A builder of light belt conveyors needs a conveyor drum motor: a driving pulley with its own electric drive inside, so that nothing projects beside the belt. The conveyors carry cartons and food trays, run whole shifts, and are hosed down afterwards. One fitter must be able to lift the drum and drop it into the existing brackets.

The brackets take a fixed nose at each end, 35 mm across, 21 mm over two flats and 20 mm long. Their inner faces stand 368 mm apart, and they can be shifted a little along the drum when it is fitted. The flats must take the drive's reaction. The belt pulls square to them.

The control panel stands beside the conveyor. It supplies 400 V, three phases, 50 Hz, through a motor breaker, and has a contactor with a control circuit of 230 V at most. An overheated drive must drop that contactor by itself. A jammed belt may stall the drum until the breaker trips, without breaking anything. The belt has to stay centred without side guides, and no lubricant may reach it.

| Target | Limit |
|---|---|
| Volume | 20,000 a year |
| Belt speed at full load | 0.10 to 0.15 m/s |
| Belt pull, continuous | 650 N at least |
| Total belt tension on the drum | 1,800 N at least |
| Belt width | 300 mm |
| Diameter under the belt | 100 to 125 mm |
| Mass | 10 kg at most |
| Cable outside the drum | 3.5 m at least |
| Air temperature | +5 to +40 °C |
| Protection | IP66 |

---

## What the belt asks of the drum

On a lagged drum of about 119 mm, 0.10 to 0.15 m/s means 16 to 24 rpm, and 650 N of pull means 39 Nm. I aim for about 42 Nm. A cage motor can give some 2.5 times its rated torque before it stalls, so a jam means about 105 Nm at the shell. For belt tension I calculate with 2,000 N, which leaves a margin over the 1,800 N asked.

## One still shaft from bracket to bracket

The noses can't turn, so the shell turns round something fixed. Two stub axles would leave the middle free, but belt tension would then run through the motor's casing and the gears. A through shaft keeps it out of both: it passes from shell to housings, main bearings, shaft, caps and brackets.

The shaft's slope in its bearings sets its size. Each 6004 bearing carries 1,000 N, 23 mm inboard of the middle of the nose, so the moment is 23 Nm. For a 20 mm bar, ML/2EI over 342 mm gives 8.4 minutes of arc, against the 10 I allow. A 17 mm bar would slope 16. The bar is stainless 420, bought ground.

## Gears that must fit round the shaft

Every sun gear has to pass the 20 mm shaft. Two stages giving about 63 to 1 would need a ring seven times the sun: with a 90 mm ring, a sun of 13 mm, which is smaller than the shaft. Three stages with 20-tooth suns and planets and a 60-tooth ring, module 1.5, give a factor of 4 each.

The same sums rule out the smallest diameter allowed. A 100 mm shell would shrink the sun's root circle to about 22.5 mm and leave only about 1 mm of wall round its 20.5 mm bore.

For the output, the last carrier could turn the shell, but then the ring would have to be tied back to the shaft, through the motor's casing or past that carrier. I pin the last carrier to the shaft and let the ring turn the drum. The ratio is 4 × 4 × 4 − 1 = 63.

That ratio settles the motor. Four poles at 1,365 rpm give 21.7 rpm and 0.135 m/s. Two poles would give about 0.28 m/s, or 0.07 with a fourth stage. Six poles would give about 0.09.

## Tooth width follows the torque

The last stage delivers 48/63 of the output, or 32 Nm. Over four planets at 45 mm radius that is 176 N a tooth. On a 32 mm face the Lewis stress is 176/(32 × 1.5 × 0.32) = 11.5 MPa, and about 29 at stall. Acetal yields near 33 at 80 °C, but the lagged drum reaches 85 °C in the hottest air, where I count on 30. A 30 mm face would reach that at stall, and an 8 mm face 46 at rated load. The second stage carries a quarter of the load, so 10 mm keeps it at 9 MPa. The faces are therefore 8, 10 and 32 mm.

The planets are acetal, the suns and ring glass-filled polyamide, so unlike plastics run together. One moulded ring serves all stages from one toothed core. Its draft of 0.5° widens the tooth gaps toward the output. The planets thicken with them and the suns thin, so the flanks bear over the whole face.

The first sun floats on two keys that engage 5.5 mm. A collar on the first carrier stops it after 1.4 mm, or 2.2 with the end play of the other stages, so at least 3.3 mm of key stays engaged. Without the collar it could slide 6.4 mm and lose its drive.

## A motor with a hole through it

The stator stack is 92 mm across, 52 in the bore and 44 long. At 0.77 Nm the rotor's surface shear is about 4 kPa, a modest load. Each slot holds 280 conductors of 0.335 mm wire, about 40% of its area, and 0.45 A gives 5.1 A/mm².

The rotor shaft is a steel tube bored to 21.5 mm. It clears the fixed shaft by 0.75 mm all round; the shaft bows 0.21 mm at 2,000 N. The whole motor hangs on the rear shield's long neck, pinned to the shaft.

The cage is die cast through the rotor laminations. Its melt is rotor aluminium 99.7 with at least 57% IACS. Ordinary casting alloy conducts too poorly to hold the rated speed.

## Bringing power in past a turning shell

The cable enters through a cap and the shaft's 9 mm bore, and leaves by a side window inboard of the oil seal. No live conductor crosses a turning joint, so the supply needs no slip rings. A rubber seal grips the jacket in the bore, and an ear clamp ties it to the shaft before the splices. A 130 °C switch on the winding opens the contactor's circuit.

## Shell, housings and their grip

The shell is turned from cold-drawn 304 tube. It is 113.3 mm across in the middle and falls to 112.4 over the last 85 mm at each end, to centre the belt. The wall is about 2.5 mm in the middle and 1.7 at the mouths. A 5 mm wall would add some 2.2 kg and break the mass limit.

Rubber lagging 3 mm thick is vulcanised on the shell and follows its crown. On the bare shell, 650 N of pull at 1,800 N of total tension would need a friction of 0.24, which a wet belt may not give. The lagging's 24 grooves run lengthwise and let the water out at the sides.

Both housings start as one A380 die casting, with ribs and draft, and their seats are turned. Six ribs in the far one engage notches in the ring gear. The housings are pressed 0.09 mm tight into the shell. I estimate 90 Nm of friction at the loosest fit, which a stall would beat. A 7 mm band of retaining compound adds about 2,400 mm²; at 4 MPa that holds over 500 Nm.

The caps are solid round their threads, too thick to die cast well, so they are forged in 6061-T6. The motor's casing is stamped, rolled and welded sheet.

Bearings, oil seals, O-rings, pins, screws, clamp, splices and thermal switch are bought in catalogue sizes.

## Closing it up over the cable

1. Wind and varnish the stator, and press and pin it into its casing. Cast the cage, press the core onto its shaft, and close the motor.
2. Slide the motor onto the fixed shaft and pin it. Feed in the cable, clamp it, crimp six splices in the open, and screw down the earth lug.
3. Add the ring gear and the three loaded carriers. Pin the last carrier through openings in the ring.
4. Snap the drive housing onto the ring, press on the lagged shell, then the end housing. Parts that come from the cable end are threaded over the cable.
5. Fill with 0.6 litres of oil, plug, and fit deflectors and caps.

## Check against the brief

- **Volume, 20,000 a year:** casting, moulding and stamping suit it; not costed.
- **Belt speed:** met, 0.135 m/s.
- **Belt pull:** torque and grip to be tested. With 5% lost per stage, 0.77 × 63 × 0.86 = 41.6 Nm, or 41.6/0.0597 = 697 N at the lagging's crown, only 7% spare on assumed gear losses. The lagging must show the friction of 0.24 on a wet belt. It also holds heat in, so pull, heat and stall must be tested with it.
- **Belt tension:** met by calculation, about 8.5 minutes of slope at 2,000 N with the cable's window counted.
- **Belt width:** met; the shell is 340 mm long.
- **Centring without side guides:** to be tested with your belt; the crown is 0.9 mm on the diameter.
- **Diameter:** met, 118.4 to 119.3 mm over the lagging.
- **Mass:** met, about 8.4 kg, of which the lagging is 0.4; a further 1 kg for cable and oil would still pass.
- **Cable:** met, about 3.9 m outside.
- **Brackets:** met. The drum measures 368 mm over its flanges, and the noses are 35 × 21 mm at the root. Their draft leaves the flats 1 mm narrower at the tip, so they bear near the flange.
- **Air temperature:** to be tested. About 76 W of loss over 0.135 m² at 15 W/m²K warms the drum's outside 38 K, and the shell under the rubber about 7 K more. In 40 °C air that makes 78 °C on the lagging and 85 °C on the metal ends, which burns a hand. Protection from touch is missed: the conveyor needs a fixed guard over the parts that the belt leaves bare, and it must still let air past. Its shape and fixings have to be worked out on your frame.
- **IP66 and no oil on the belt:** to be tested. Each end has an oil seal, a sealed bearing and a deflector lip.
- **Overheating:** the switch drops the contactor; its trip is to be tested. It guards the winding, not the oil, so the drum relies on its belt for cooling and mustn't run without one. The switch closes again as it cools, so your panel must keep the belt still until someone resets it; whether it does is still to be asked.
- **Stall:** not shown. The last planets come close to yield, 29 MPa of 30, even if all four share the load evenly over the whole face. An uneven share would pass it, so their face must be widened or the motor's peak torque lowered before release. The cable cap, weakened by its slot, needs the plain cap to share the torque; how they share it has to be worked out.
- **Whole shifts:** not shown. The last planets' teeth bend both ways at 11.5 MPa, some 65 times a minute, so their fatigue life in acetal at 85 °C has to be worked out and tested.

The shell's protective earth is missed. The shell is earthed only through its steel bearings. Their grease can break that path, so a spring-loaded metal earthing brush must join the end housing to the fixed shaft. Its holder, spring force and wear have to be worked out, and so has the fault current it must carry. It has room only in the oil, so its contact must be tested there with the drum turning.

The drum modelled below has no earthing brush yet, and no guard is drawn for your conveyor. Both hold up its release, because they protect people. The last planets hold it up too, until they can bear a stall.

design.py (build123d, millimetres) builds the pieces and their assembly, and ends with product, the parts list, where each made piece names the folder of its shop programs. Its other words: bodies: what moves as one, the first standing still; joins: how the copies of a body hold; joints: a tree, each at 0 in the pose drawn; flexible: thin and springy; couples: gears, screws, belts and cables; springs: their two ends; order: each copy with the way it comes from, and how far; show: about six seconds of the product at work; stands: false if it is held, hung or bolted down; mounted: what a wall, door or bench holds; planet: wheels on a carrier; part_of: the larger machine; in_place: wound, tied or threaded where it sits; carries: the load of its use; yearly: how many are made in a year; spec: the ratings, loads, sizes and flows of such a product; harnesses: wires and cables with their ends, holds and runs, cut to length; fills: oil, gas, sand, potting or vacuum in a vessel, not drawn; tolerances: datums, sizes and fits that matter, by piece. Part 1 of 2:

FILE: design.py
"""Conveyor drum motor, 119 mm over its lagging: 110 W cage motor, three planetary stages, 63 to 1, 0.135 m/s."""
from math import acos, cos, degrees, pi, radians, sin, tan

from build123d import *


# Round pieces are built about their own z. A "station" is measured along the drum from the cable-end face.

# Shell and end housings
CROWN_D, END_D, SHELL_L = 113.3, 112.4, 340
CROWN_TAPER = 85
LAGGING_T, LAG_GROOVES, LAG_GROOVE_W, LAG_GROOVE_H = 3, 24, 3, 1.5  # rubber on the shell, for grip on a wet belt
LAGGED_D = CROWN_D + 2 * LAGGING_T
TUBE_BORE, SEAT_D, SEAT_L, SEAT_GRIP = 108.2, 109, 31, 0.09
BOND_AT, BOND_L, BOND_D = 17, 8, 108.9  # band of retaining compound between the pressed lands, on the O-ring's dry side
CORD, GROOVE_W, GROOVE_H = 1.5, 2, 1.15  # O-rings, squeezed by a fifth
SKIRT_RING, SKIRT_RING_AT, CAP_RING_AT = 106, 30, 0.9
RIM_L, RIM_R, FACE_D, FACE_STEP = 11, 3, 104, 0.5
RECESS_D, RECESS_L = 49, 4
LIP_D, LIP_ROOT, LIP_PRESS, DEFLECTOR_T = 40, 32, 0.5, 1.2  # deflector seal
HOUSING_L, END_WALL, SKIRT_BORE, SKIRT_DRAFT = 40, 4.5, 100.6, 1.5
HUB_D, HUB_L, HUB_HOLE = 43, 26, 25
RIBS, RIB_ANGLE, RIB_T, RIB_TOP = 6, 30, 4, 18
RING_SEAT, CATCH_D, CATCH_AT, CATCH_W = 103, 104.6, 22.5, 4.15  # the ring gear's seat, and the groove for its barbs
PLUG_R, PLUG_ANGLE, PLUG_D, PLUG_L, PLUG_BOSS, PLUG_SINK = 39, 0, 8, 8, 10, 13  # DIN 906 M8x1 at the far end fills and drains
LABEL_D, LABEL_HOLE, LABEL_T = 98, 54, 0.25
CAST_DRAFT, DRAFT = 2, 0.6
WIDTH, SKIRT_R = SHELL_L + 2 * RIM_L, (SEAT_D + SEAT_GRIP) / 2
BOND = (SKIRT_R, BOND_AT + BOND_L), (BOND_D / 2, BOND_AT + BOND_L - 0.5), (BOND_D / 2, BOND_AT + 0.5), (SKIRT_R, BOND_AT)

# Bearings and oil seals: bore, outside, width, and the outside of the inner ring
MAIN_BEARING = 20, 42, 12, 27  # ISO 15, 6004
ROTOR_BEARING = 25, 37, 7, 28.8  # ISO 15, 6805
BEARING_SEAT, JOURNAL_D = 41.98, 25.01  # the rings that turn sit tight
SEAL_D, SEAL_W, SEAL_AT = 35, 7, 16.5  # DIN 3760
DRUM_PLAY = 0.25  # between each cap and its inner ring, which slides on the shaft; warm, the drum outgrows the shaft by 0.15
WAVE_BORE, WAVE_D, WAVE_L, WAVE_PRESS = 32, 36.6, 1.2, 0.2  # wave washer that preloads the rotor's bearings

# Shaft caps: the nose fits the conveyor's 21 mm slotted brackets
CAP_D, CAP_FLATS, CAP_L = 35, 21, 20
CAP_TAPER, FLAT_TAPER, OUTLET_TAPER, OUTLET_L = 2.5, 1.5, 5, 6.5
FLANGE_D, FLANGE_TOP, FLANGE_L, FLANGE_RIM = 45, 38, 3, 0.5
CAP_HUB, CAP_FLOORS = 26, (-17, -20)
CAP_ANGLE, SET_AT, SET_D, SET_SINK = 45, -9, 8, 10
SET_L = 10  # ISO 4026 M8, tightened to 8 Nm
CAP_TIP, CAP_TOP = -FLANGE_L - CAP_L, RECESS_L - DRUM_PLAY

# Fixed shaft and cable
SHAFT_D, SHAFT_FIT = 20, 20.02  # at full belt tension it slopes 8 minutes of arc in the bearings
TANG_D, TANG_W, TANG_PLAY, TANG_CORNER = 18, 12, 0.05, 2.6  # two flats at each end pass the reaction torque to the caps
NEAR_TANG, FAR_TANG, TANG_EDGE = 15, 19.5, 0.8
LEAD_L, LEAD_R = 2.2, 2  # lead-in to ISO 6194: the oil seals' lips clear the tangs and ride up this cone
FLAT_H, FLAT_L = 7, 9  # seats of the set screws
DUCT_D, DUCT_END = 9, 50
WINDOW_AT, WINDOW_L, WINDOW_W, WINDOW_FLOOR = 44, 28, 10, 1.5  # the cable climbs out in bends of three diameters
PIN_D, PIN_L, NECK_D, NECK_L, PIN_AT = 8, 35, 32, 18, 8  # ISO 8752 spring pins and their hubs
MOTOR_NECK_L = 33  # the long seat that carries the motor
CABLE_D, CABLE_BEND = 7, 32
BUNG_D, BUNG_L, BUNG_HEAD, BUNG_HEAD_L = 9.6, 10, 11.6, 1.6
GROMMET_T, GROMMET_L, GROMMET_GRIP = 1.2, 5.8, 0.2
CLAMP_AT, CLAMP_BAND, CLAMP_EAR, SLEEVE_D, SLEEVE_L = 66, (7, 0.6), (3, 8), 10, 10  # strain relief on the jacket, as squeezed
STRIP_AT = CLAMP_AT + 12  # the jacket's inner end
SPLICE_D, SPLICE_L, SPLICE_ANGLES = 4, 20, range(-80, -151, -14)  # the motor's leads meet the cable's cores, on the rear shield's neck
TIE_BAND, TIE_HEAD = (3.6, 1.1), (4.5, 6)  # the tie round the splices
COIL_BAND, COIL_HEAD, COIL_PITCH = (2.5, 1), (4, 4.5), 8.1  # the tie round the coiled cable: seven turns round an eighth
SLEEVE_R = (SHAFT_D + SLEEVE_D) / 2
CAP_BORE = TANG_D + 2 * GROOVE_H

# Gears: sun and planets have as many teeth, so that each stage has a factor of 4
MODULE, TEETH, PLANETS, PLANET_ANGLE = 1.5, 20, 4, 45
FACES = 8, 10, 32  # wider from stage to stage, as the torque grows
AXLES = (6, 16), (6, 18), (8, 45)  # ISO 8734 hardened pins on which the planets turn
PRESSURE_ANGLE, BACKLASH, GEAR_DRAFT = 20, 0.25, 0.5
AXLE_GRIP = 0.03  # of the last pins in their reamed holes
AXLE_PLAY, RUN, END_PLAY = 0.15, 0.25, 0.4  # play of planets' bores, of other moulded fits, and along each stage
COLLAR, COLLAR_D, RIM_BORE, WEB_T, SPOKES, SPOKE_T, OIL_WAY = 1, 12.8, 19.6, 2.5, 6, 1.5, 0.7  # planets
PLATE_D, PLATE_T, CARRIER_T, BOSS_WALL = 80, 4, 10, 3.5
ANCHOR_T, PAD = 6.5, 0.5  # the fixed carrier's plate, and its thrust pads round the pins
SUN_BORE, FIRST_SUN_BORE = 20.5, 21  # the suns float round the shaft
SUN_STOP_D = 26  # collar on the first carrier that keeps the first sun on its keys
RING_D, RING_BORE, LUG_D, NOTCH_L = 102.7, 94.6, 100.2, 10
PIN_WAY_L, PIN_WAY_W, SLIT_W, SHUT_OFF = 37, 14, 7, 3
BARBS_AT, BARB_ARC, BARB_D, BARB_L = (60, 120, 240, 300), 8, 104.2, 3.5
SOCKET_D, SOCKET_L, KEY_W, KEYWAY_W, KEYWAY_L = 30, 7, 5, 5.2, 6  # the first sun's drive
THRUST_L = 4.7  # faced ring on the front shield that the first planets run against
STAGES, RING_TEETH = len(FACES), 3 * TEETH
ORBIT = MODULE * TEETH
STAGE_L = [COLLAR + face + END_PLAY for face in FACES]
FACTOR = 1 + RING_TEETH / TEETH
RATIO = FACTOR**STAGES - 1

# Motor: four poles, 400 V star
MOTOR_L, STATOR_D, STATOR_BORE, STACK_L, AIR_GAP = 104, 92, 52, 44, 0.3
SLOTS, TOOTH_W, SLOT_IN, SLOT_OUT, SLOT_MOUTH, SLOT_R = 24, 3.4, 26.8, 38.7, 2, 1.25
LINER_T, WEDGE_T, WEDGE_R, HEAD_L, HEAD_D = 0.25, 0.35, 0.7, 15.5, 84
CUFF, WEDGE_LAP = 3, 3  # creepage from wire to iron, at the stack's ends and along the slots
BARS, BAR_R, BAR_H, BAR_W, SKEW = 18, 21.4, 7, 3.2, 15
END_RING_D, END_RING_BORE, END_RING_L = 50.4, 32, 6
CAGE_MELT = "aluminium 99.7 (AA 170.1), 57% IACS at least"  # the rated speed and power hold only with this
QUILL_D, QUILL_BORE, STACK_GRIP = 27, 21.5, 0.06  # hollow rotor shaft, and how tight both stacks sit
SHIELD_L, SHIELD_WEB, SHIELD_LIP, SHIELD_RIM, SHIELD_HOLE = 11, 3, 2, 6, 33
SHIELD_HUB, PORTS, PORT_R, PORT_D, EARTH_ANGLE, EARTH_BOSS = 44, 3, 31, 14, 60, 4
BUSH_BORE, BUSH_FLANGE, BUSH_BEAD, BUSH_LIP = 4.5, 18, 15.2, 1.5  # push-in grommet in the leads' port
CASING_T, VENTS, VENT_D, VENT_AT = 1, 6, 14, 20
PEG_D, PEG_L, PEG_HOLE_L, PEG_ANGLE = 5, 8, 4.3, 180 / SLOTS  # ISO 8752 pin that locks the stator, behind a tooth; it stands proud
SCREWS, SCREW_D, SCREW_L, SCREW_HOLE, SCREW_AT = 3, 4, 6, 4.5, 7  # ISO 7045 M4
EARTH_SCREW_L, LUG_T, WASHER = 8, 0.8, (4.3, 9, 0.5)
LUG_MOUTH = 0, -12, -1.7  # where the earth core enters its lug
SWITCH, SWITCH_ANGLE = (7, 12, 4), 35
SPIGOT_D = STATOR_D + STACK_GRIP
ROTOR_D = STATOR_BORE - 2 * AIR_GAP
HEAD_R = (SLOT_IN + WEDGE_T + HEAD_D / 2) / 2
BEARING_FLOOR = SHIELD_L - ROTOR_BEARING[2]
QUILL_SHOULDER = MOTOR_L - SHIELD_L - WAVE_L
QUILL_END = MOTOR_L + THRUST_L

# Stations
ANCHOR_AT = WIDTH - HUB_L - 2 - NECK_L - ANCHOR_T
STAGE_AT = [ANCHOR_AT - sum(STAGE_L[k:]) - (STAGES - 1 - k) * CARRIER_T for k in range(STAGES)]
PLANET_AT = [z + END_PLAY / 2 for z in STAGE_AT]
CARRIER_AT = [z + length for z, length in zip(STAGE_AT, STAGE_L)]
RING_AT = STAGE_AT[0]
MOTOR_AT = RING_AT - THRUST_L - MOTOR_L
STACK_AT = MOTOR_AT + (MOTOR_L - STACK_L) / 2
WAVE_AT = MOTOR_AT + MOTOR_L - BEARING_FLOOR - WAVE_L
PINS_AT = MOTOR_AT - PIN_AT, ANCHOR_AT + ANCHOR_T + PIN_AT
SPLICE_AT = MOTOR_AT - MOTOR_NECK_L + SPLICE_L / 2
RING_L, BARB_AT = WIDTH - RIB_TOP + NOTCH_L - RING_AT, WIDTH - CATCH_AT + END_PLAY - RING_AT

UP = (Align.CENTER, Align.CENTER, Align.MIN)
DOWN = (Align.CENTER, Align.CENTER, Align.MAX)
FLIP, RADIAL = Rot(180, 0, 0), Rot(0, 90, 0)


def polar(r, angle):
    return r * cos(radians(angle)), r * sin(radians(angle))


def lean(depth, angle=DRAFT):
    return depth * tan(radians(angle))


def around(count, first=0):
    return [first + 360 * k / count for k in range(count)]


def half_section(*points):
    """The (radius, z) outline of a round piece."""
    with BuildSketch(Plane.XZ) as section:
        Polygon(*points, align=None)
    return section.sketch


def groove_section(d, z):
    """An O-ring's groove, in the piece inside or outside the sealed diameter."""
    with BuildSketch(Plane.XZ) as section:
        with Locations((d / 2, z)):
            Rectangle(2 * GROOVE_H, GROOVE_W)
    return section.sketch


def gear_outline(teeth, grown):
    """Involute teeth, the first on +x, grown all round by so much; for the ring gear these are its gaps."""
    ring = teeth == RING_TEETH
    addendum, dedendum, thinning = (1.15, 0.7, -BACKLASH / 2) if ring else (0.9, 1.2, BACKLASH / 2)
    pitch_r = MODULE * teeth / 2
    base_r = pitch_r * cos(radians(PRESSURE_ANGLE))
    tip_r, root_r = pitch_r + addendum * MODULE + grown, pitch_r - dedendum * MODULE + grown
    foot_r = root_r if ring else base_r

    def involute(r):
        return tan(acos(base_r / r)) - acos(base_r / r)

    half = (pi * MODULE / 2 - thinning) / (2 * pitch_r) + involute(pitch_r) + grown / base_r
    flank = [(r, degrees(half - involute(r))) for r in (foot_r, (foot_r + tip_r) / 2, tip_r)]
    step = 360 / teeth
    rising, falling = [polar(r, -t) for r, t in flank], [polar(r, t) for r, t in reversed(flank)]
    with BuildLine() as tooth:
        ThreePointArc(*rising)
        ThreePointArc(rising[-1], (tip_r, 0), falling[0])
        ThreePointArc(*falling)
        ThreePointArc(falling[-1], polar(root_r, step / 2), polar(foot_r, step - flank[0][1]))
    return Face(Wire([edge.rotate(Axis.Z, a) for a in around(teeth) for edge in tooth.edges()]))


def swell(station):
    """The ring gear's draft widens its gaps toward the output. The planets' teeth thicken with them and the suns' thin, so all flanks bear over the whole face."""
    return lean(station - STAGE_AT[-1], GEAR_DRAFT)


def gear_body(teeth, station, length, way=1):
    """Drafted teeth that begin at this station; way is -1 for a sun."""
    with BuildPart() as body:
        for z in 0, length:
            with BuildSketch(Plane.XY.offset(z)):
                add(gear_outline(teeth, way * swell(station + z)))
        loft(ruled=True)
    return body.part


def slot_outline(inset=0, top=0):
    """A stator slot between parallel teeth, on +x; the inset comes off its sides and floor."""
    half = pi / SLOTS
    side = [(x, x * tan(half) - (TOOTH_W / 2 + inset) / cos(half)) for x in (SLOT_IN + top, SLOT_OUT - inset)]
    with BuildSketch() as slot:
        Polygon(*[(x, -y) for x, y in side], *reversed(side), align=None)
        fillet(slot.vertices().group_by(Axis.X)[-1], SLOT_R - inset)
    return slot.sketch


def wedge_outline(inset=0):
    """The top of a lined slot, as far as the wedge's legs reach."""
    with BuildSketch() as top:
        add(slot_outline(LINER_T + inset, inset))
        fillet(top.vertices().group_by(Axis.X)[0], WEDGE_R - inset)
        split(bisect_by=Plane.YZ.offset(SLOT_IN + WEDGE_LAP), keep=Keep.BOTTOM)
    return top.sketch


def rotor_bars():
    """The cage's bars, skewed by one stator slot."""
    with BuildSketch() as bar:
        with Locations((BAR_R, 0)):
            SlotOverall(BAR_H, BAR_W)
    one = Solid.extrude_linear_with_rotation(bar.face(), (0, 0, 0), (0, 0, STACK_L), SKEW)
    return [one.rotate(Axis.Z, a) for a in around(BARS)]


# ---- Drum

def make_shell():
    seat, end = SEAT_D / 2, END_D / 2
    half = [(TUBE_BORE / 2, SEAT_L + 1), (seat, SEAT_L), (seat, 2), (seat + 0.6, 0), (end, 0), (CROWN_D / 2, CROWN_TAPER)]
    with BuildPart() as shell:
        revolve(half_section(*half, *[(r, SHELL_L - z) for r, z in reversed(half)]), Axis.Z)
    return shell.part


def make_lagging():
    """Rubber that follows the shell's crown; its lengthwise grooves let water out at the sides."""
    crown, end = CROWN_D / 2, END_D / 2
    half = [(crown, CROWN_TAPER), (end, 0), (end + LAGGING_T, 0), (crown + LAGGING_T, CROWN_TAPER)]
    with BuildPart() as lagging:
        revolve(half_section(*half, *[(r, SHELL_L - z) for r, z in reversed(half)]), Axis.Z)
        with PolarLocations(LAGGED_D / 2, LAG_GROOVES):
            Box(2 * LAG_GROOVE_H, LAG_GROOVE_W, 2 * SHELL_L, mode=Mode.SUBTRACT)
    return lagging.part


def make_end_housing():
    bearing, shoulder = BEARING_SEAT / 2, RECESS_L + MAIN_BEARING[2]
    mouth = SKIRT_BORE / 2 + lean(HOUSING_L - END_WALL, SKIRT_DRAFT)
    with BuildPart() as housing:
        with BuildSketch(Plane.XZ) as cup:
            Polygon((0, 0), (FACE_D / 2, 0), (FACE_D / 2 + FACE_STEP, FACE_STEP), (END_D / 2, FACE_STEP), (END_D / 2, RIM_L),
                    (SKIRT_R, RIM_L), (SKIRT_R, HOUSING_L - 2), (SKIRT_R - 0.5, HOUSING_L), (mouth, HOUSING_L), (SKIRT_BORE / 2, END_WALL),
                    (RECESS_D / 2 + 5, END_WALL), (bearing + 5, 2 * END_WALL), (HUB_D / 2, HUB_L), (0, HUB_L), align=None)
            fillet(cup.vertices().group_by(Axis.X)[-1].sort_by(Axis.Y)[0], RIM_R)
            fillet(cup.vertices().filter_by_position(Axis.Y, END_WALL, 2 * END_WALL), 1.5)
        revolve(axis=Axis.Z)
        # ribs, which also take the ring gear's drive
        with BuildSketch(Plane.XY.offset(END_WALL)):
            with PolarLocations(mouth / 2 + 3, RIBS, RIB_ANGLE):
                Rectangle(mouth - 4, RIB_T)
        extrude(amount=RIB_TOP - END_WALL, taper=CAST_DRAFT)
        # cored boss for the oil port
        with BuildSketch(Plane.XY.offset(END_WALL)):
            with Locations(polar(PLUG_R, PLUG_ANGLE)):
                Circle(PLUG_D)
        extrude(amount=PLUG_BOSS - END_WALL, taper=2 * CAST_DRAFT)
        with Locations((*polar(PLUG_R, PLUG_ANGLE), PLUG_BOSS)):
            Cone(PLUG_D / 2 - 1.3, PLUG_D / 2 - 0.9, PLUG_BOSS - 3, align=DOWN, mode=Mode.SUBTRACT)
        # seats of deflector, bearing and oil seal
        revolve(half_section((0, 0), (RECESS_D / 2, 0), (RECESS_D / 2, RECESS_L), (bearing + 0.5, RECESS_L), (bearing, RECESS_L + 0.5),
                             (bearing, shoulder), (SEAL_D / 2 + 0.5, shoulder), (SEAL_D / 2, SEAL_AT), (SEAL_D / 2, SEAL_AT + SEAL_W),
                             (HUB_HOLE / 2, SEAL_AT + SEAL_W), (HUB_HOLE / 2, HUB_L), (0, HUB_L)), Axis.Z, mode=Mode.SUBTRACT)
        revolve(groove_section(SEAT_D, SKIRT_RING_AT), Axis.Z, mode=Mode.SUBTRACT)
        revolve(half_section(*BOND), Axis.Z, mode=Mode.SUBTRACT)
    return housing.part


def make_drive_housing():
    """The far housing: the same casting, with the ring gear's seat and the oil port."""
    with BuildPart() as housing:
        add(make_end_housing())
        revolve(half_section((RING_BORE / 2, CATCH_AT - CATCH_W), (CATCH_D / 2, CATCH_AT - CATCH_W), (CATCH_D / 2, CATCH_AT),
                             (RING_SEAT / 2, CATCH_AT), (RING_SEAT / 2, HOUSING_L), (RING_BORE / 2, HOUSING_L)), Axis.Z, mode=Mode.SUBTRACT)
        with Locations(Pos(*polar(PLUG_R, PLUG_ANGLE)) * FLIP):  # sunk, so that the taper plug ends flush
            CounterSinkHole(PLUG_D / 2, PLUG_SINK / 2, counter_sink_angle=90)
    return housing.part


def make_deflector_seal():
    """Its rim is squeezed in the recess, and its lip presses on the back of the cap's flange."""
    rim, tip, root = RECESS_D / 2 + 0.2, LIP_D / 2, LIP_ROOT / 2
    web, lip = RECESS_L - DEFLECTOR_T, FLANGE_RIM - LIP_PRESS
    with BuildPart() as seal:
        revolve(half_section((rim, RECESS_L), (rim, 1), (rim - 1.7, 1), (rim - 1.7, web), (root + 1.5, web),
                             (tip, lip + 0.5), (tip, lip), (tip - 1, lip), (root, web), (root, RECESS_L)), Axis.Z)
    return seal.part


def make_label():
    with BuildPart() as label:
        with BuildSketch():
            Circle(LABEL_D / 2)
            Circle(LABEL_HOLE / 2, mode=Mode.SUBTRACT)
        extrude(amount=LABEL_T)
    return label.part


# ---- Shaft and caps

def cap_body(drilled, floor):
    """Nose, flange and the hub that stops the main bearing's inner ring. The socket's mouth seats on the shoulders of the shaft's flats."""
    with BuildPart() as cap:
        with BuildSketch(Plane.XY.offset(-FLANGE_L)):
            Rectangle(FLANGE_D, CAP_FLATS)
        extrude(amount=-CAP_L, taper=FLAT_TAPER)
        with Locations((0, 0, CAP_TIP)):
            Cone(CAP_D / 2 - lean(CAP_L, CAP_TAPER), CAP_D / 2, CAP_L, align=UP, mode=Mode.INTERSECT)
        fillet(cap.edges().filter_by_position(Axis.Z, CAP_TIP - 1, -FLANGE_L - 1), 0.8)
        revolve(half_section((0, -FLANGE_L), (FLANGE_TOP / 2, -FLANGE_L), (FLANGE_D / 2, -FLANGE_RIM), (FLANGE_D / 2, FLANGE_RIM),
                             (CAP_HUB / 2, FLANGE_RIM), (CAP_HUB / 2, CAP_TOP), (0, CAP_TOP)), Axis.Z)
        if drilled:
            revolve(half_section((0, 0), (CAP_BORE / 2, 0), (CAP_BORE / 2, CAP_TOP - 0.85), (CAP_BORE / 2 + 0.5, CAP_TOP), (0, CAP_TOP)),
                    Axis.Z, mode=Mode.SUBTRACT)
            with BuildSketch():
                RectangleRounded(TANG_D + TANG_PLAY, TANG_W, TANG_CORNER)
            extrude(amount=floor, mode=Mode.SUBTRACT)
            with Locations(Plane((CAP_D / 2, 0, SET_AT), z_dir=(1, 0, 0))):
                CounterSinkHole(SET_D / 2, SET_SINK / 2, CAP_D / 2, 90)
    return cap.part


def make_plain_cap(drilled=True):
    return cap_body(drilled, CAP_FLOORS[1])


def make_cable_cap(drilled=True):
    with BuildPart() as cap:
        add(cap_body(drilled, CAP_FLOORS[0]))
        with BuildSketch(Plane.XY.offset(CAP_TIP)):  # the cable leaves straight or sideways
            SlotCenterPoint((-CAP_D / 2, 0), (0, 0), DUCT_D)
        extrude(amount=OUTLET_L, taper=OUTLET_TAPER, mode=Mode.SUBTRACT)
    return cap.part


def make_fixed_shaft():
    lead = [(TANG_D / 2, RECESS_L - LEAD_L), (SHAFT_D / 2, RECESS_L)]
    with BuildPart() as shaft:
        with BuildSketch(Plane.XZ) as bar:
            Polygon((0, -NEAR_TANG), (TANG_D / 2, -NEAR_TANG), *lead, *[(r, WIDTH - z) for r, z in reversed(lead)],
                    (TANG_D / 2, WIDTH + FAR_TANG), (0, WIDTH + FAR_TANG), align=None)
            fillet(bar.vertices().group_by(Axis.X)[-1], LEAD_R)
        revolve(axis=Axis.Z)
        for z, way in (0, DOWN), (WIDTH, UP):
            with Locations((0, 0, z)), PolarLocations((TANG_W - TANG_PLAY + SHAFT_D) / 2, 2, 90):
                Box(SHAFT_D, SHAFT_D, CAP_L, align=way, mode=Mode.SUBTRACT)
        ends = shaft.edges().group_by(Axis.Z)
        chamfer(ends[0] + ends[-1], TANG_EDGE)
        revolve(half_section((0, -NEAR_TANG), (DUCT_D / 2, -NEAR_TANG), (DUCT_D / 2, DUCT_END), (0, DUCT_END + 0.3 * DUCT_D)),
                Axis.Z, mode=Mode.SUBTRACT)
        with BuildSketch(Plane.YZ.offset(WINDOW_FLOOR)):  # the cable's way into the drum
            with Locations((0, WINDOW_AT)):
                SlotOverall(WINDOW_L, WINDOW_W, rotation=90)
        extrude(amount=SHAFT_D, mode=Mode.SUBTRACT)
        with Locations(Plane.YZ):
            with Locations((0, SET_AT, FLAT_H), (0, WIDTH - SET_AT, FLAT_H)):
                Box(SHAFT_D, FLAT_L, SHAFT_D, align=UP, mode=Mode.SUBTRACT)
            with Locations(*[(0, z) for z in PINS_AT]):
                Hole(PIN_D / 2)
    return shaft.part


def make_cable_seal():
    """Squeezed round the cable's jacket in the duct; its head is shut in between the shaft's end and the cap."""
    with BuildPart() as seal:
        Cylinder(BUNG_D / 2, BUNG_L, align=UP)
        chamfer(seal.edges().sort_by(Axis.Z)[-1], 0.6)
        Cylinder(BUNG_HEAD / 2, BUNG_HEAD_L, align=DOWN)
        Hole(CABLE_D / 2)
    return seal.part


def make_grommet():
    """Lines the shaft's window; its flange lies on the shaft all round, and the clamped cable keeps it in."""
    with BuildPart() as grommet:
        with BuildSketch(Plane.XY.offset(GROMMET_T)):
            SlotOverall(WINDOW_L + 2 * GROMMET_T, WINDOW_W + 2 * GROMMET_T)
        extrude(amount=-GROMMET_L)
        with Locations((0, 0, -SHAFT_D / 2)):
            Cylinder(SHAFT_D / 2, 2 * WINDOW_L, rotation=(0, 90, 0), mode=Mode.SUBTRACT)
        with BuildSketch(Plane.XY.offset(GROMMET_T)):
            SlotOverall(WINDOW_L + 2 * GROMMET_GRIP, WINDOW_W + 2 * GROMMET_GRIP)
        extrude(amount=-GROMMET_T - GROMMET_L)
        with BuildSketch():
            SlotCenterToCenter(WINDOW_L - WINDOW_W, WINDOW_W + 2 * (GROMMET_GRIP - GROMMET_T))
        extrude(amount=GROMMET_L, both=True, mode=Mode.SUBTRACT)
    return grommet.part


# ---- Motor

def make_stator_core(drilled=True):
    with BuildPart() as core:
        with BuildSketch():
            Circle(SPIGOT_D / 2)
            Circle(STATOR_BORE / 2, mode=Mode.SUBTRACT)
            with PolarLocations(STATOR_BORE / 2, SLOTS):
                Rectangle(4, SLOT_MOUTH, mode=Mode.SUBTRACT)
            slot = slot_outline()
            with PolarLocations(0, SLOTS):
                add(slot, mode=Mode.SUBTRACT)
        extrude(amount=STACK_L)
        chamfer(core.edges().filter_by(GeomType.CIRCLE).group_by(SortBy.RADIUS)[-1], 0.5)
        if drilled:
            with Locations(Rot(0, 0, PEG_ANGLE) * Pos(SPIGOT_D / 2 - PEG_HOLE_L, 0, STACK_L / 2) * RADIAL):
                Cylinder(PEG_D / 2, PEG_L, align=UP, mode=Mode.SUBTRACT)
                Cone(0, PEG_D / 2, 0.3 * PEG_D, align=DOWN, mode=Mode.SUBTRACT)
    return core.part


def make_slot_liner():
    with BuildPart() as liner:
        with BuildSketch():
            add(slot_outline())
            add(slot_outline(LINER_T), mode=Mode.SUBTRACT)
        extrude(amount=STACK_L + 2 * CUFF)
    return liner.part


def make_slot_wedge():
    """A channel of film that shuts the slot's mouth; its legs lap the liner's."""
    with BuildPart() as wedge:
        with BuildSketch():
            add(wedge_outline())
            add(wedge_outline(WEDGE_T), mode=Mode.SUBTRACT)
        extrude(amount=STACK_L + 2 * CUFF)
    return wedge.part


def make_winding():
    """The room that the three phases fill: the slots and both heads."""
    neck = CUFF + 0.5
    with BuildPart() as winding:
        with BuildSketch(Plane.XY.offset(-neck)):
            slot = slot_outline(LINER_T, WEDGE_LAP) + wedge_outline(WEDGE_T)
            with PolarLocations(0, SLOTS):
                add(slot)
        extrude(amount=STACK_L + 2 * neck)
        with BuildSketch(Plane.XZ) as heads:
            with Locations((HEAD_R, -(HEAD_L + neck) / 2), (HEAD_R, STACK_L + (HEAD_L + neck) / 2)):
                Rectangle(HEAD_D - 2 * HEAD_R, HEAD_L - neck)
            corners = heads.vertices().group_by(Axis.Y)
            fillet(corners[0] + corners[-1], 3.5)
        revolve(axis=Axis.Z)
    return winding.part


def make_motor_casing():
    with BuildPart() as casing:
        with BuildSketch(Plane.XY.offset(SHIELD_LIP)):
            Circle(STATOR_D / 2 + CASING_T)
            Circle(STATOR_D / 2, mode=Mode.SUBTRACT)
        extrude(amount=MOTOR_L - 2 * SHIELD_LIP)
        for count, d, z, first in (SCREWS, SCREW_HOLE, SCREW_AT, 0), (VENTS, VENT_D, VENT_AT, 180 / VENTS):
            with Locations((0, 0, z), (0, 0, MOTOR_L - z)), PolarLocations(STATOR_D / 2, count, first):
                Cylinder(d / 2, 6 * CASING_T, rotation=(0, 90, 0), mode=Mode.SUBTRACT)
        with Locations((0, 0, MOTOR_L / 2)), PolarLocations(STATOR_D / 2, 1, PEG_ANGLE):
            Cylinder(PEG_D / 2, 6 * CASING_T, rotation=(0, 90, 0), mode=Mode.SUBTRACT)
    return casing.part


def shield_body():
    """Web, spigot and bearing hub, alike in both shields."""
    spigot, hub, seat = SPIGOT_D / 2, SHIELD_HUB / 2, ROTOR_BEARING[1] / 2
    with BuildPart() as body:
        with BuildSketch(Plane.XZ) as dish:
            Polygon((SHIELD_HOLE / 2 - 0.2, 0), (spigot + CASING_T, 0), (spigot + CASING_T, SHIELD_LIP), (spigot, SHIELD_LIP),
                    (spigot, SHIELD_L - 0.5), (spigot - 0.5, SHIELD_L), (spigot - SHIELD_RIM + 0.4, SHIELD_L), (spigot - SHIELD_RIM, SHIELD_WEB),
                    (hub + 0.4, SHIELD_WEB), (hub, SHIELD_L), (seat + 0.5, SHIELD_L), (seat, SHIELD_L - 0.5), (seat, BEARING_FLOOR),
                    (SHIELD_HOLE / 2, BEARING_FLOOR), align=None)
            fillet(dish.vertices().filter_by_position(Axis.Y, SHIELD_WEB, SHIELD_WEB), 1)
        revolve(axis=Axis.Z)
    return body.part


def make_front_shield(drilled=True):
    with BuildPart() as shield:
        add(shield_body())
        revolve(half_section((ORBIT - 2, 0), (ORBIT - 1.5, -THRUST_L), (ORBIT + 1.5, -THRUST_L), (ORBIT + 2, 0)), Axis.Z)
        if drilled:
            with Locations((0, 0, SCREW_AT)), PolarLocations(STATOR_D / 2, SCREWS):
                Cylinder(SCREW_D / 2, 3 * SHIELD_RIM, rotation=(0, 90, 0), mode=Mode.SUBTRACT)
    return shield.part


def make_rear_shield(drilled=True):
    bore = SHAFT_FIT / 2
    with BuildPart() as shield:
        add(shield_body())
        revolve(half_section((bore, -MOTOR_NECK_L), (NECK_D / 2 - lean(MOTOR_NECK_L, CAST_DRAFT), -MOTOR_NECK_L), (NECK_D / 2, -1),
                             (NECK_D / 2 + 1, 0), (NECK_D / 2 + 1, SHIELD_WEB), (bore + 0.5, SHIELD_WEB), (bore, SHIELD_WEB - 0.5)), Axis.Z)
        with BuildSketch(Plane.XY.offset(SHIELD_WEB)):  # ports for the leads and the oil
            with PolarLocations(PORT_R, PORTS):
                Circle(PORT_D / 2)
        extrude(amount=-SHIELD_WEB, taper=3 * CAST_DRAFT, mode=Mode.SUBTRACT)
        with BuildSketch():
            with Locations(polar(PORT_R, EARTH_ANGLE)):
                Circle(SCREW_D + 0.5)
        extrude(amount=-EARTH_BOSS, taper=2 * CAST_DRAFT)
        if drilled:
            with Locations((0, 0, SCREW_AT)), PolarLocations(STATOR_D / 2, SCREWS):
                Cylinder(SCREW_D / 2, 3 * SHIELD_RIM, rotation=(0, 90, 0), mode=Mode.SUBTRACT)
            with Locations(polar(PORT_R, EARTH_ANGLE)):
                Hole(SCREW_D / 2)
            with Locations(Plane.YZ), Locations((0, -PIN_AT)):
                Hole(PIN_D / 2)
    return shield.part


def make_rotor_core(stock=0):
    with BuildPart() as core:
        Cylinder(ROTOR_D / 2 + stock, STACK_L, align=UP)
        Hole(QUILL_D / 2 - stock)
        add(rotor_bars(), mode=Mode.SUBTRACT)
    return core.part


def make_rotor_cage():
    inner, outer = END_RING_BORE / 2, END_RING_D / 2
    with BuildPart() as cage:
        revolve(half_section((inner, 0), (inner + 0.5, -END_RING_L), (outer - 0.5, -END_RING_L), (outer, -END_RING_L / 2), (outer, 0)), Axis.Z)
        mirror(about=Plane.XY.offset(STACK_L / 2))
        add(rotor_bars())
    return cage.part


def make_rotor_shaft():
    bore, journal, seat = QUILL_BORE / 2, JOURNAL_D / 2, (QUILL_D + STACK_GRIP) / 2
    with BuildPart() as shaft:
        revolve(half_section((bore, BEARING_FLOOR), (journal - 0.5, BEARING_FLOOR), (journal, BEARING_FLOOR + 0.5), (journal, SHIELD_L),
                             (seat - 0.3, SHIELD_L), (seat, SHIELD_L + 1), (seat, QUILL_SHOULDER - 1), (seat - 0.3, QUILL_SHOULDER),
                             (journal, QUILL_SHOULDER), (journal, QUILL_END - 0.5), (journal - 0.5, QUILL_END), (bore, QUILL_END)), Axis.Z)
        with Locations((0, 0, QUILL_END)):  # slots for the sun's keys
            Box(QUILL_D, KEYWAY_W, KEYWAY_L, align=DOWN, mode=Mode.SUBTRACT)
    return shaft.part


# ---- Gears

def make_sun_gear():
    bore, socket, length = FIRST_SUN_BORE / 2, (ROTOR_BEARING[0] + RUN) / 2, COLLAR + FACES[0]
    with BuildPart() as sun:
        add(gear_body(TEETH, STAGE_AT[0], length, -1))
        revolve(half_section((socket, 0), (socket + lean(SOCKET_L), -SOCKET_L), (SOCKET_D / 2 - lean(SOCKET_L), -SOCKET_L), (SOCKET_D / 2, 0)), Axis.Z)
        with BuildSketch():  # two keys
            Rectangle(QUILL_D, KEY_W)
        extrude(amount=0.5 - KEYWAY_L, taper=DRAFT)
        revolve(half_section((0, -SOCKET_L), (bore + lean(SOCKET_L + length), -SOCKET_L), (bore, length), (0, length)), Axis.Z, mode=Mode.SUBTRACT)
    return sun.part


def planet_body(stage):
    """Rim and hub on a middle web with spokes. The thrust collar points away from the carrier; the bore is cored from both ends."""
    face, bore = FACES[stage], (AXLES[stage][0] + AXLE_PLAY) / 2
    length, deep = COLLAR + face, (face - WEB_T) / 2
    with BuildPart() as planet:
        with Locations((0, 0, COLLAR)):
            add(gear_body(TEETH, PLANET_AT[stage] + COLLAR, face))
        Cylinder(COLLAR_D / 2, COLLAR, align=UP)
        for end in Plane.XY.offset(COLLAR), -Plane.XY.offset(length):
            with BuildSketch(end):
                Circle(RIM_BORE / 2)
                Circle(COLLAR_D / 2, mode=Mode.SUBTRACT)
                with PolarLocations(RIM_BORE / 2, SPOKES):
                    Rectangle(COLLAR_D, SPOKE_T, mode=Mode.SUBTRACT)
                with PolarLocations(bore, 2, 60):  # grooves lead oil to the pin
                    Circle(OIL_WAY)
            extrude(amount=deep, taper=0.8, mode=Mode.SUBTRACT)
        revolve(half_section((0, 0), (bore + lean(COLLAR + deep), 0), (bore, COLLAR + deep), (bore, length - deep), (bore + lean(deep), length), (0, length)),
                Axis.Z, mode=Mode.SUBTRACT)
    return planet.part


def make_planet():
    return planet_body(0)


def make_second_planet():
    return planet_body(1)


def make_output_planet():
    return planet_body(2)


def carrier_body(stage):
    """A turning carrier, moulded round its pins and in one with the next stage's sun. A ring rib ties the pins' bosses."""
    (d, pin), sun, front = AXLES[stage], COLLAR + FACES[stage + 1], CARRIER_T - PLATE_T
    with BuildPart() as carrier:
        revolve(half_section((0, front), (PLATE_D / 2, front), (PLATE_D / 2 - 0.2, CARRIER_T), (0, CARRIER_T)), Axis.Z)
        revolve(half_section((ORBIT - 1.5, front), (ORBIT - 1.2, 1), (ORBIT + 1.2, 1), (ORBIT + 1.5, front)), Axis.Z)
        if stage == 0:  # the first sun's stop
            revolve(half_section((SUN_BORE / 2, front), (SUN_BORE / 2, 1), (SUN_STOP_D / 2 - 0.2, 1), (SUN_STOP_D / 2, front)), Axis.Z)
        with PolarLocations(ORBIT, PLANETS, PLANET_ANGLE):
            Cone(d / 2 + BOSS_WALL - lean(front, CAST_DRAFT), d / 2 + BOSS_WALL, front, align=UP)
            Cylinder(d / 2, pin - FACES[stage], align=UP, mode=Mode.SUBTRACT)
        with Locations((0, 0, CARRIER_T)):
            add(gear_body(TEETH, STAGE_AT[stage + 1], sun, -1))
        Cone(SUN_BORE / 2 + lean(CARRIER_T + sun), SUN_BORE / 2, CARRIER_T + sun, align=UP, mode=Mode.SUBTRACT)
    return carrier.part


def make_carrier():
    return carrier_body(0)


def make_second_carrier():
    return carrier_body(1)


def make_fixed_carrier(drilled=True):
    d, pin = AXLES[-1]
    with BuildPart() as carrier:
        revolve(half_section((0, PAD), (PLATE_D / 2, PAD), (PLATE_D / 2, PAD + 2.5), (PLATE_D / 2 - 0.3, ANCHOR_T), (NECK_D / 2 + 1.3, ANCHOR_T),
                             (NECK_D / 2 + 0.3, ANCHOR_T + 1), (NECK_D / 2 - 0.3, ANCHOR_T + NECK_L), (0, ANCHOR_T + NECK_L)), Axis.Z)
        with PolarLocations(ORBIT, PLANETS, PLANET_ANGLE):
            Cone(d + 0.3, d - 0.3, pin - FACES[-1], align=UP)
            if drilled:
                Hole((d - AXLE_GRIP) / 2)
        if drilled:
            with Locations(Pos(0, 0, PAD) * FLIP):
                CounterSinkHole(SHAFT_FIT / 2, SHAFT_FIT / 2 + 0.4, counter_sink_angle=90)
            with Locations(Plane.YZ), Locations((0, ANCHOR_T + PIN_AT)):
                Hole(PIN_D / 2)
    return carrier.part


def ring_blank():
    """The ring gear's outside: widest where it sits in the housing."""
    with BuildPart() as blank:
        revolve(half_section((0, 0), (RING_D / 2 - lean(BARB_AT, GEAR_DRAFT), 0), (RING_D / 2, BARB_AT),
                             (LUG_D / 2 + lean(NOTCH_L, SKIRT_DRAFT), BARB_AT + BARB_L), (LUG_D / 2, RING_L), (0, RING_L)), Axis.Z)
    return blank.part


def ring_cuts():
    """Notches for the ribs, ways for the cross pin and its anvil, and the slits that free the fingers."""
    notch = RIB_T - 2 * lean(RIB_TOP - NOTCH_L - END_WALL, CAST_DRAFT) + RUN
    slit = BARB_ARC / 2 + degrees(SLIT_W / RING_D)
    with BuildPart() as cuts:
        for angles, wide, deep, draft in ((around(RIBS, RIB_ANGLE), notch, NOTCH_L, CAST_DRAFT), (around(2), PIN_WAY_W, PIN_WAY_L, SHUT_OFF),
                                          ([a + side for a in BARBS_AT for side in (-slit, slit)], SLIT_W, PIN_WAY_L, SHUT_OFF)):
            with BuildSketch(Plane.XY.offset(RING_L)):
                with Locations(*[Rot(0, 0, a) * Pos(RING_D / 2, 0) for a in angles]):
                    Rectangle(15, wide)
            extrude(amount=-deep, taper=draft)
    return cuts.part


def make_ring_gear():
    """One ring for all stages. Its sleeve sits in the drive housing, is notched over the ribs, and snaps into the groove with four fingers."""
    foot = ANCHOR_AT - RING_AT
    barb = half_section((LUG_D / 2, BARB_AT), (BARB_D / 2, BARB_AT), (BARB_D / 2, BARB_AT + 0.8), (RING_D / 2 - 0.5, BARB_AT + BARB_L), (LUG_D / 2, BARB_AT + BARB_L))
    with BuildPart() as ring:
        add(ring_blank())
        add(gear_body(RING_TEETH, RING_AT, foot), rotation=(0, 0, PLANET_ANGLE), mode=Mode.SUBTRACT)
        with Locations((0, 0, foot)):
            Cone(RING_BORE / 2, RING_BORE / 2 + lean(RING_L - foot), RING_L - foot, align=UP, mode=Mode.SUBTRACT)
        for angle in BARBS_AT:
            revolve(barb.rotate(Axis.Z, angle - BARB_ARC / 2), Axis.Z, BARB_ARC)
        add(ring_cuts(), mode=Mode.SUBTRACT)
    return ring.part


# ---- Bought parts

def make_ring(bore, outside, width, edge=0.3):
    with BuildPart() as ring:
        Cylinder(outside / 2, width, align=UP)
        Hole(bore / 2)
        chamfer(ring.edges().filter_by(GeomType.CIRCLE), edge)
    return ring.part


def make_bearing(bore, outside, width, race):
    return make_ring(bore, race, width), make_ring(race + 0.1, outside, width)


def make_oil_seal():
    lip, case = SHAFT_D / 2 - 0.2, SEAL_D / 2 + 0.1
    with BuildPart() as seal:
        revolve(half_section((lip, 0), (case, 0), (case, SEAL_W), (case - 1.5, SEAL_W), (case - 1.5, 1.5), (lip + 2.5, 1.5),
                             (lip + 2.5, SEAL_W - 1), (lip + 0.8, SEAL_W - 1), (lip, SEAL_W - 2), (lip + 1, 1.5)), Axis.Z)
    return seal.part


def make_o_ring(bore):
    with BuildPart() as ring:
        Torus((bore + CORD) / 2, CORD / 2)
    return ring.part


def make_lead_grommet():
    bore, flange, waist, top = BUSH_BORE / 2, BUSH_FLANGE / 2, PORT_D / 2, SHIELD_WEB + BUSH_LIP
    with BuildPart() as grommet:
        revolve(half_section((bore, -BUSH_LIP), (flange, -BUSH_LIP), (flange, 0), (waist, 0), (waist, SHIELD_WEB),
                             (BUSH_BEAD / 2, SHIELD_WEB), (waist - 1, top), (bore, top)), Axis.Z)
    return grommet.part


def make_band(band, lock, bar, d=0, angles=()):
    """A clamp or tie, as drawn tight round a bar and the rounds of diameter d that lie on it."""
    width, thick = band
    with BuildSketch() as bundle:
        Circle(bar / 2)
        if angles:
            with Locations(*[polar((bar + d) / 2, a) for a in angles]):
                Circle(d / 2)
            make_hull()
    with BuildPart() as strap:
        with BuildSketch():
            offset(bundle.sketch, thick)
            with Locations((-(bar + thick + lock[0]) / 2, 0)):
                Rectangle(*lock)
            add(bundle.sketch, mode=Mode.SUBTRACT)
        extrude(amount=width / 2, both=True)
    return strap.part


def make_splice():
    with BuildPart() as splice:
        Cylinder(SPLICE_D / 2, SPLICE_L)
        chamfer(splice.edges().filter_by(GeomType.CIRCLE), 0.4)
    return splice.part


def make_planet_pin(d, length):
    with BuildPart() as pin:
        Cylinder(d / 2, length, align=UP)
        chamfer(pin.edges().filter_by(GeomType.CIRCLE), 0.4)
    return pin.part


def make_set_screw(d, length):
    with BuildPart() as screw:
        Cylinder(d / 2, length, align=DOWN)
        chamfer(screw.edges().filter_by(GeomType.CIRCLE), 0.6)
        with BuildSketch():
            RegularPolygon(d / 4, 6, major_radius=False)
        extrude(amount=-d / 2, mode=Mode.SUBTRACT)
    return screw.part


def make_pan_screw(length):
    with BuildPart() as screw:
        Cylinder(SCREW_D, 3.1, align=UP)
        fillet(screw.edges().sort_by(Axis.Z)[-1], 1.6)
        Cylinder(SCREW_D / 2, length, align=DOWN)
        with BuildSketch(Plane.XY.offset(3.1)):
            Rectangle(4.4, 1)
            Rectangle(1, 4.4)
        extrude(amount=-1.8, mode=Mode.SUBTRACT)
    return screw.part


def make_spring_pin(d, length):
    """As driven in; free, it is half a millimetre larger."""
    with BuildPart() as pin:
        Cylinder(d / 2, length, align=UP)
        chamfer(pin.edges().filter_by(GeomType.CIRCLE), d / 5, d / 15, reference=pin.faces().filter_by(GeomType.CYLINDER)[0])
        Hole(0.3 * d)
        with Locations((0, d / 2)):
            Box(0.5, d, length, align=UP, mode=Mode.SUBTRACT)
    return pin.part


def make_thermal_switch():
    with BuildPart() as switch:
        Box(*SWITCH, align=DOWN)
        fillet(switch.edges().filter_by(Axis.Z), 1)
    return switch.part


def make_earth_lug():
    with BuildPart() as lug:
        Cylinder(SCREW_D, LUG_T, align=DOWN)
        with Locations((0, -6)):
            Box(3.5, 8, LUG_T, align=DOWN)
        with Locations(LUG_MOUTH):
            Cylinder(1.6, 5, rotation=(90, 0, 0), align=DOWN)
        Hole(SCREW_D / 2 + 0.15)
    return lug.part



AXIS_Z = LAGGED_D / 2
DRUM = Plane((0, 0, AXIS_Z), x_dir=(0, 0, 1), z_dir=(1, 0, 0)).location * Rot(0, 0, CAP_ANGLE)


def at(station, r=0, angle=0):
    return DRUM * Rot(0, 0, angle) * Pos(r, 0, station)


def point(station, r=0, angle=0):
    return list(at(station, r, angle).position)


def outward(angle):
    return list(at(0, 1, angle).position - at(0).position)

ENDS = [at(0), at(WIDTH) * FLIP]
FAR, NEAR = [1, 0, 0], [-1, 0, 0]

TIED_D = NECK_D - 2 * lean(MOTOR_AT - SPLICE_AT, CAST_DRAFT)
SPLICE_SEATS = [at(SPLICE_AT, (TIED_D + SPLICE_D) / 2, a) * Rot(0, CAST_DRAFT, 0) for a in SPLICE_ANGLES]
SWITCH_SEAT, LUG_SEAT = at(STACK_AT - HEAD_L, HEAD_R, SWITCH_ANGLE), at(MOTOR_AT - EARTH_BOSS, PORT_R, EARTH_ANGLE)

COIL, COIL_TIE = Pos(-96, -25) * Rot(0, 0, -10), Vector(74, 25)
TIED = [COIL_TIE + polar(COIL_PITCH, a) for a in around(7, 90)]
TURNS = [(52, 32), (55, 5), (46, 7), (52, 30), TIED[1],
         (54, 36), (47, 28), (62, 38), TIED[0],
         (73, 44), (66, 44), (61, 20), TIED[2],
         (53, 26), (73, 39), (88, 35), TIED[6],
         (80, 34), (69, 28), (81, 30), COIL_TIE,
         (73, 23), (72, 21), (64, 4), TIED[3],
         (77, 15), (84, 24), (92, 17), TIED[4],
         (83, 8), (74, 7), (102, 16), TIED[5],
         (92, 18), (84, 11)]
JACKET_END, JACKET_WAY, TAIL_L, TAIL_FAN = (-173, 30, 10), (0.3, 1, 0.2), 90, Vector(-160, 55, 35)
TAILS = [(-128, 71, 55), (-126, 85, 29), (-123, 75, 43), (-115, 64, 47), (-128, 25, 56), (-136, 62, 80), (-112, 88, 6)]


if __name__ == "__main__":
    deflector, oil_seal = make_deflector_seal(), make_oil_seal()
    main_inner, main_outer = make_bearing(*MAIN_BEARING)
    rotor_inner, rotor_outer = make_bearing(*ROTOR_BEARING)
    rotor_seats = [at(MOTOR_AT + BEARING_FLOOR), at(MOTOR_AT + QUILL_SHOULDER)]
    liner, wedge, screw = make_slot_liner(), make_slot_wedge(), make_pan_screw(SCREW_L)
    cross_pin, splice = make_spring_pin(PIN_D, PIN_L), make_splice()
    planet, second_planet, output_planet = make_planet(), make_second_planet(), make_output_planet()
    planet_pin, second_planet_pin, output_planet_pin = (make_planet_pin(*size) for size in AXLES)
    orbit = around(PLANETS, PLANET_ANGLE)
    skirt_ring, set_screw = make_o_ring(SKIRT_RING), make_set_screw(SET_D, SET_L)
    assembly = Compound(children=[
        at(0) * make_fixed_shaft(),  # Fixed shaft-1
        at(RIM_L) * make_shell(),  # Shell-1
        at(RIM_L) * make_lagging(),  # Lagging-1
        ENDS[0] * make_end_housing(),  # End housing-1
        ENDS[1] * make_drive_housing(),  # Drive housing-1
        *[end * Pos(0, 0, SKIRT_RING_AT) * skirt_ring for end in ENDS],  # Housing O-ring
        *[end * deflector for end in ENDS],  # Deflector seal
        *[end * Pos(0, 0, SEAL_AT) * oil_seal for end in ENDS],  # Oil seal
        *[end * Pos(0, 0, RECESS_L) * main_inner for end in ENDS],  # Main bearing inner
        *[end * Pos(0, 0, RECESS_L) * main_outer for end in ENDS],  # Main bearing outer
        ENDS[1] * Pos(*polar(PLUG_R, PLUG_ANGLE)) * FLIP * make_set_screw(PLUG_D, PLUG_L),  # Oil plug-1
        at(-LABEL_T) * make_label(),  # Label-1
        ENDS[0] * make_cable_cap(),  # Cable cap-1
        ENDS[1] * make_plain_cap(),  # Plain cap-1
        at(CAP_RING_AT) * make_o_ring(TANG_D),  # Cap O-ring-1
        *[at(z, FLAT_H + SET_L) * RADIAL * set_screw for z in (SET_AT, WIDTH - SET_AT)],  # Set screw
        at(-NEAR_TANG) * make_cable_seal(),  # Cable seal-1
        at(WINDOW_AT, SHAFT_D / 2) * RADIAL * make_grommet(),  # Grommet-1
        at(CLAMP_AT - SLEEVE_L / 2, SLEEVE_R) * make_ring(CABLE_D, SLEEVE_D, SLEEVE_L),  # Clamp sleeve-1
        at(CLAMP_AT) * make_band(CLAMP_BAND, CLAMP_EAR, SHAFT_D, SLEEVE_D, [0]),  # Cable clamp-1
        *[seat * splice for seat in SPLICE_SEATS],  # Splice
        at(SPLICE_AT) * make_band(TIE_BAND, TIE_HEAD, TIED_D + lean(TIE_BAND[0], CAST_DRAFT), SPLICE_D, SPLICE_ANGLES),  # Splice tie-1
        COIL * Rot(90, 0, 0) * Pos(COIL_TIE) * Rot(0, 0, 90) * make_band(COIL_BAND, COIL_HEAD, 2 * COIL_PITCH + CABLE_D),  # Coil tie-1
        at(STACK_AT) * make_stator_core(),  # Stator core-1
        *[at(STACK_AT - CUFF, 0, a) * liner for a in around(SLOTS)],  # Slot liner
        *[at(STACK_AT - CUFF, 0, a) * wedge for a in around(SLOTS)],  # Slot wedge
        at(STACK_AT) * make_winding(),  # Winding-1
        SWITCH_SEAT * make_thermal_switch(),  # Thermal switch-1
        at(MOTOR_AT) * make_motor_casing(),  # Motor casing-1
        at(MOTOR_AT + MOTOR_L / 2, SPIGOT_D / 2 - PEG_HOLE_L, PEG_ANGLE) * RADIAL * make_spring_pin(PEG_D, PEG_L),  # Stator pin-1
        at(MOTOR_AT) * make_rear_shield(),  # Rear shield-1
        at(MOTOR_AT, PORT_R) * make_lead_grommet(),  # Lead grommet-1
        at(MOTOR_AT + MOTOR_L) * FLIP * make_front_shield(),  # Front shield-1
        *[at(MOTOR_AT + z, STATOR_D / 2 + CASING_T, a) * RADIAL * screw
          for a in around(SCREWS) for z in (SCREW_AT, MOTOR_L - SCREW_AT)],  # Casing screw
        LUG_SEAT * make_earth_lug(),  # Earth lug-1
        at(MOTOR_AT - EARTH_BOSS - LUG_T, PORT_R, EARTH_ANGLE) * FLIP * make_ring(*WASHER, 0.05),  # Earth washer-1
        at(MOTOR_AT - EARTH_BOSS - LUG_T - WASHER[2], PORT_R, EARTH_ANGLE) * FLIP * make_pan_screw(EARTH_SCREW_L),  # Earth screw-1
        at(STACK_AT) * make_rotor_core(),  # Rotor core-1
        at(STACK_AT) * make_rotor_cage(),  # Rotor cage-1
        at(MOTOR_AT) * make_rotor_shaft(),  # Rotor shaft-1
        *[seat * rotor_inner for seat in rotor_seats],  # Rotor bearing inner
        *[seat * rotor_outer for seat in rotor_seats],  # Rotor bearing outer
        at(WAVE_AT - WAVE_PRESS) * make_ring(WAVE_BORE, WAVE_D, WAVE_L + WAVE_PRESS, 0.05),  # Wave washer-1
        at(MOTOR_AT + QUILL_END) * make_sun_gear(),  # Sun gear-1
        *[at(PLANET_AT[0], ORBIT, a) * planet for a in orbit],  # Planet
        *[at(PLANET_AT[1], ORBIT, a) * second_planet for a in orbit],  # Second planet
        *[at(PLANET_AT[2], ORBIT, a) * output_planet for a in orbit],  # Output planet
        *[at(CARRIER_AT[0] - FACES[0], ORBIT, a) * planet_pin for a in orbit],  # Planet pin
        *[at(CARRIER_AT[1] - FACES[1], ORBIT, a) * second_planet_pin for a in orbit],  # Second planet pin
        *[at(CARRIER_AT[2] - FACES[2], ORBIT, a) * output_planet_pin for a in orbit],  # Output planet pin
        at(CARRIER_AT[0]) * make_carrier(),  # Carrier-1
        at(CARRIER_AT[1]) * make_second_carrier(),  # Second carrier-1
        at(ANCHOR_AT) * make_fixed_carrier(),  # Fixed carrier-1
        *[at(z, -PIN_L / 2) * RADIAL * cross_pin for z in PINS_AT],  # Cross pin
        at(RING_AT) * make_ring_gear(),  # Ring gear-1
    ])


def made(name, material, finish, **more):
    return {name: {"folder": name.lower().replace(" ", "_"), "material": material, "finish": finish, **more}}


def copies(name, count, first=1):
    return [f"{name}-{k}" for k in range(first, first + count)]


def put(names, way, travel):
    return {"put": names, "from": way, "travel": travel}


HOUSINGS, CARRIERS = ["End housing-1", "Drive housing-1"], ["Carrier-1", "Second carrier-1", "Fixed carrier-1"]
DRIVES, SUNS, KINDS = ["rotor", "carrier 1", "carrier 2"], ["Sun gear-1", *CARRIERS[:-1]], ["Planet", "Second planet", "Output planet"]
SPLICES = copies("Splice", len(SPLICE_ANGLES))
SPEED = [(FACTOR ** (STAGES - k) - 1) / RATIO for k in range(STAGES + 1)]  # rotor and the three carriers, in turns of the rotor
ORBITS = [(name, stage, a) for stage, kind in enumerate(KINDS) for name, a in zip(copies(kind, PLANETS), around(PLANETS, PLANET_ANGLE))]

# ---- Wiring

# Each net's colour and amps. T1 and T2 carry the current of the contactor that the thermal switch drops.
# The conveyor's panel has that contactor, a motor breaker set to 0.45 A, a 2 A control fuse, and a spare terminal for the star point.
# Motor, shaft and caps are earthed by the lug; the turning shell only through its bearings.
NETS = {"U": ("brown", 0.45), "V": ("black", 0.45), "W": ("grey", 0.45), "STAR": ("blue", 0),
        "T1": ("white", 2), "T2": ("red", 2), "PE": ("green-yellow", 0)}
LEADS = {"U": "winding.1", "V": "winding.2", "W": "winding.3", "STAR": "winding.4", "T1": "switch.1", "T2": "switch.2"}


def spot(seat, place, way, word="out"):
    """A place and a direction on a piece, in the product's frame."""
    start = seat * Pos(place)
    return {"at": list(start.position), word: list((start * Pos(way)).position - start.position)}


def crimps(side):
    """One end of each splice: side is 1 toward the motor, -1 toward the cable."""
    return {net: {"on": splice, "drawn": splice, "by": "splice", "after": splice, "fitted_in_place": True,
                  **spot(seat, (0, 0, side * SPLICE_L / 2), (0, 0, side), "along")} for net, splice, seat in zip(LEADS, SPLICES, SPLICE_SEATS)}


def fork(station, r, angle):
    """Where a bundle that has come round the shaft parts for the splices."""
    return {"at": point(station, r, angle), "along": outward(angle - 90)}
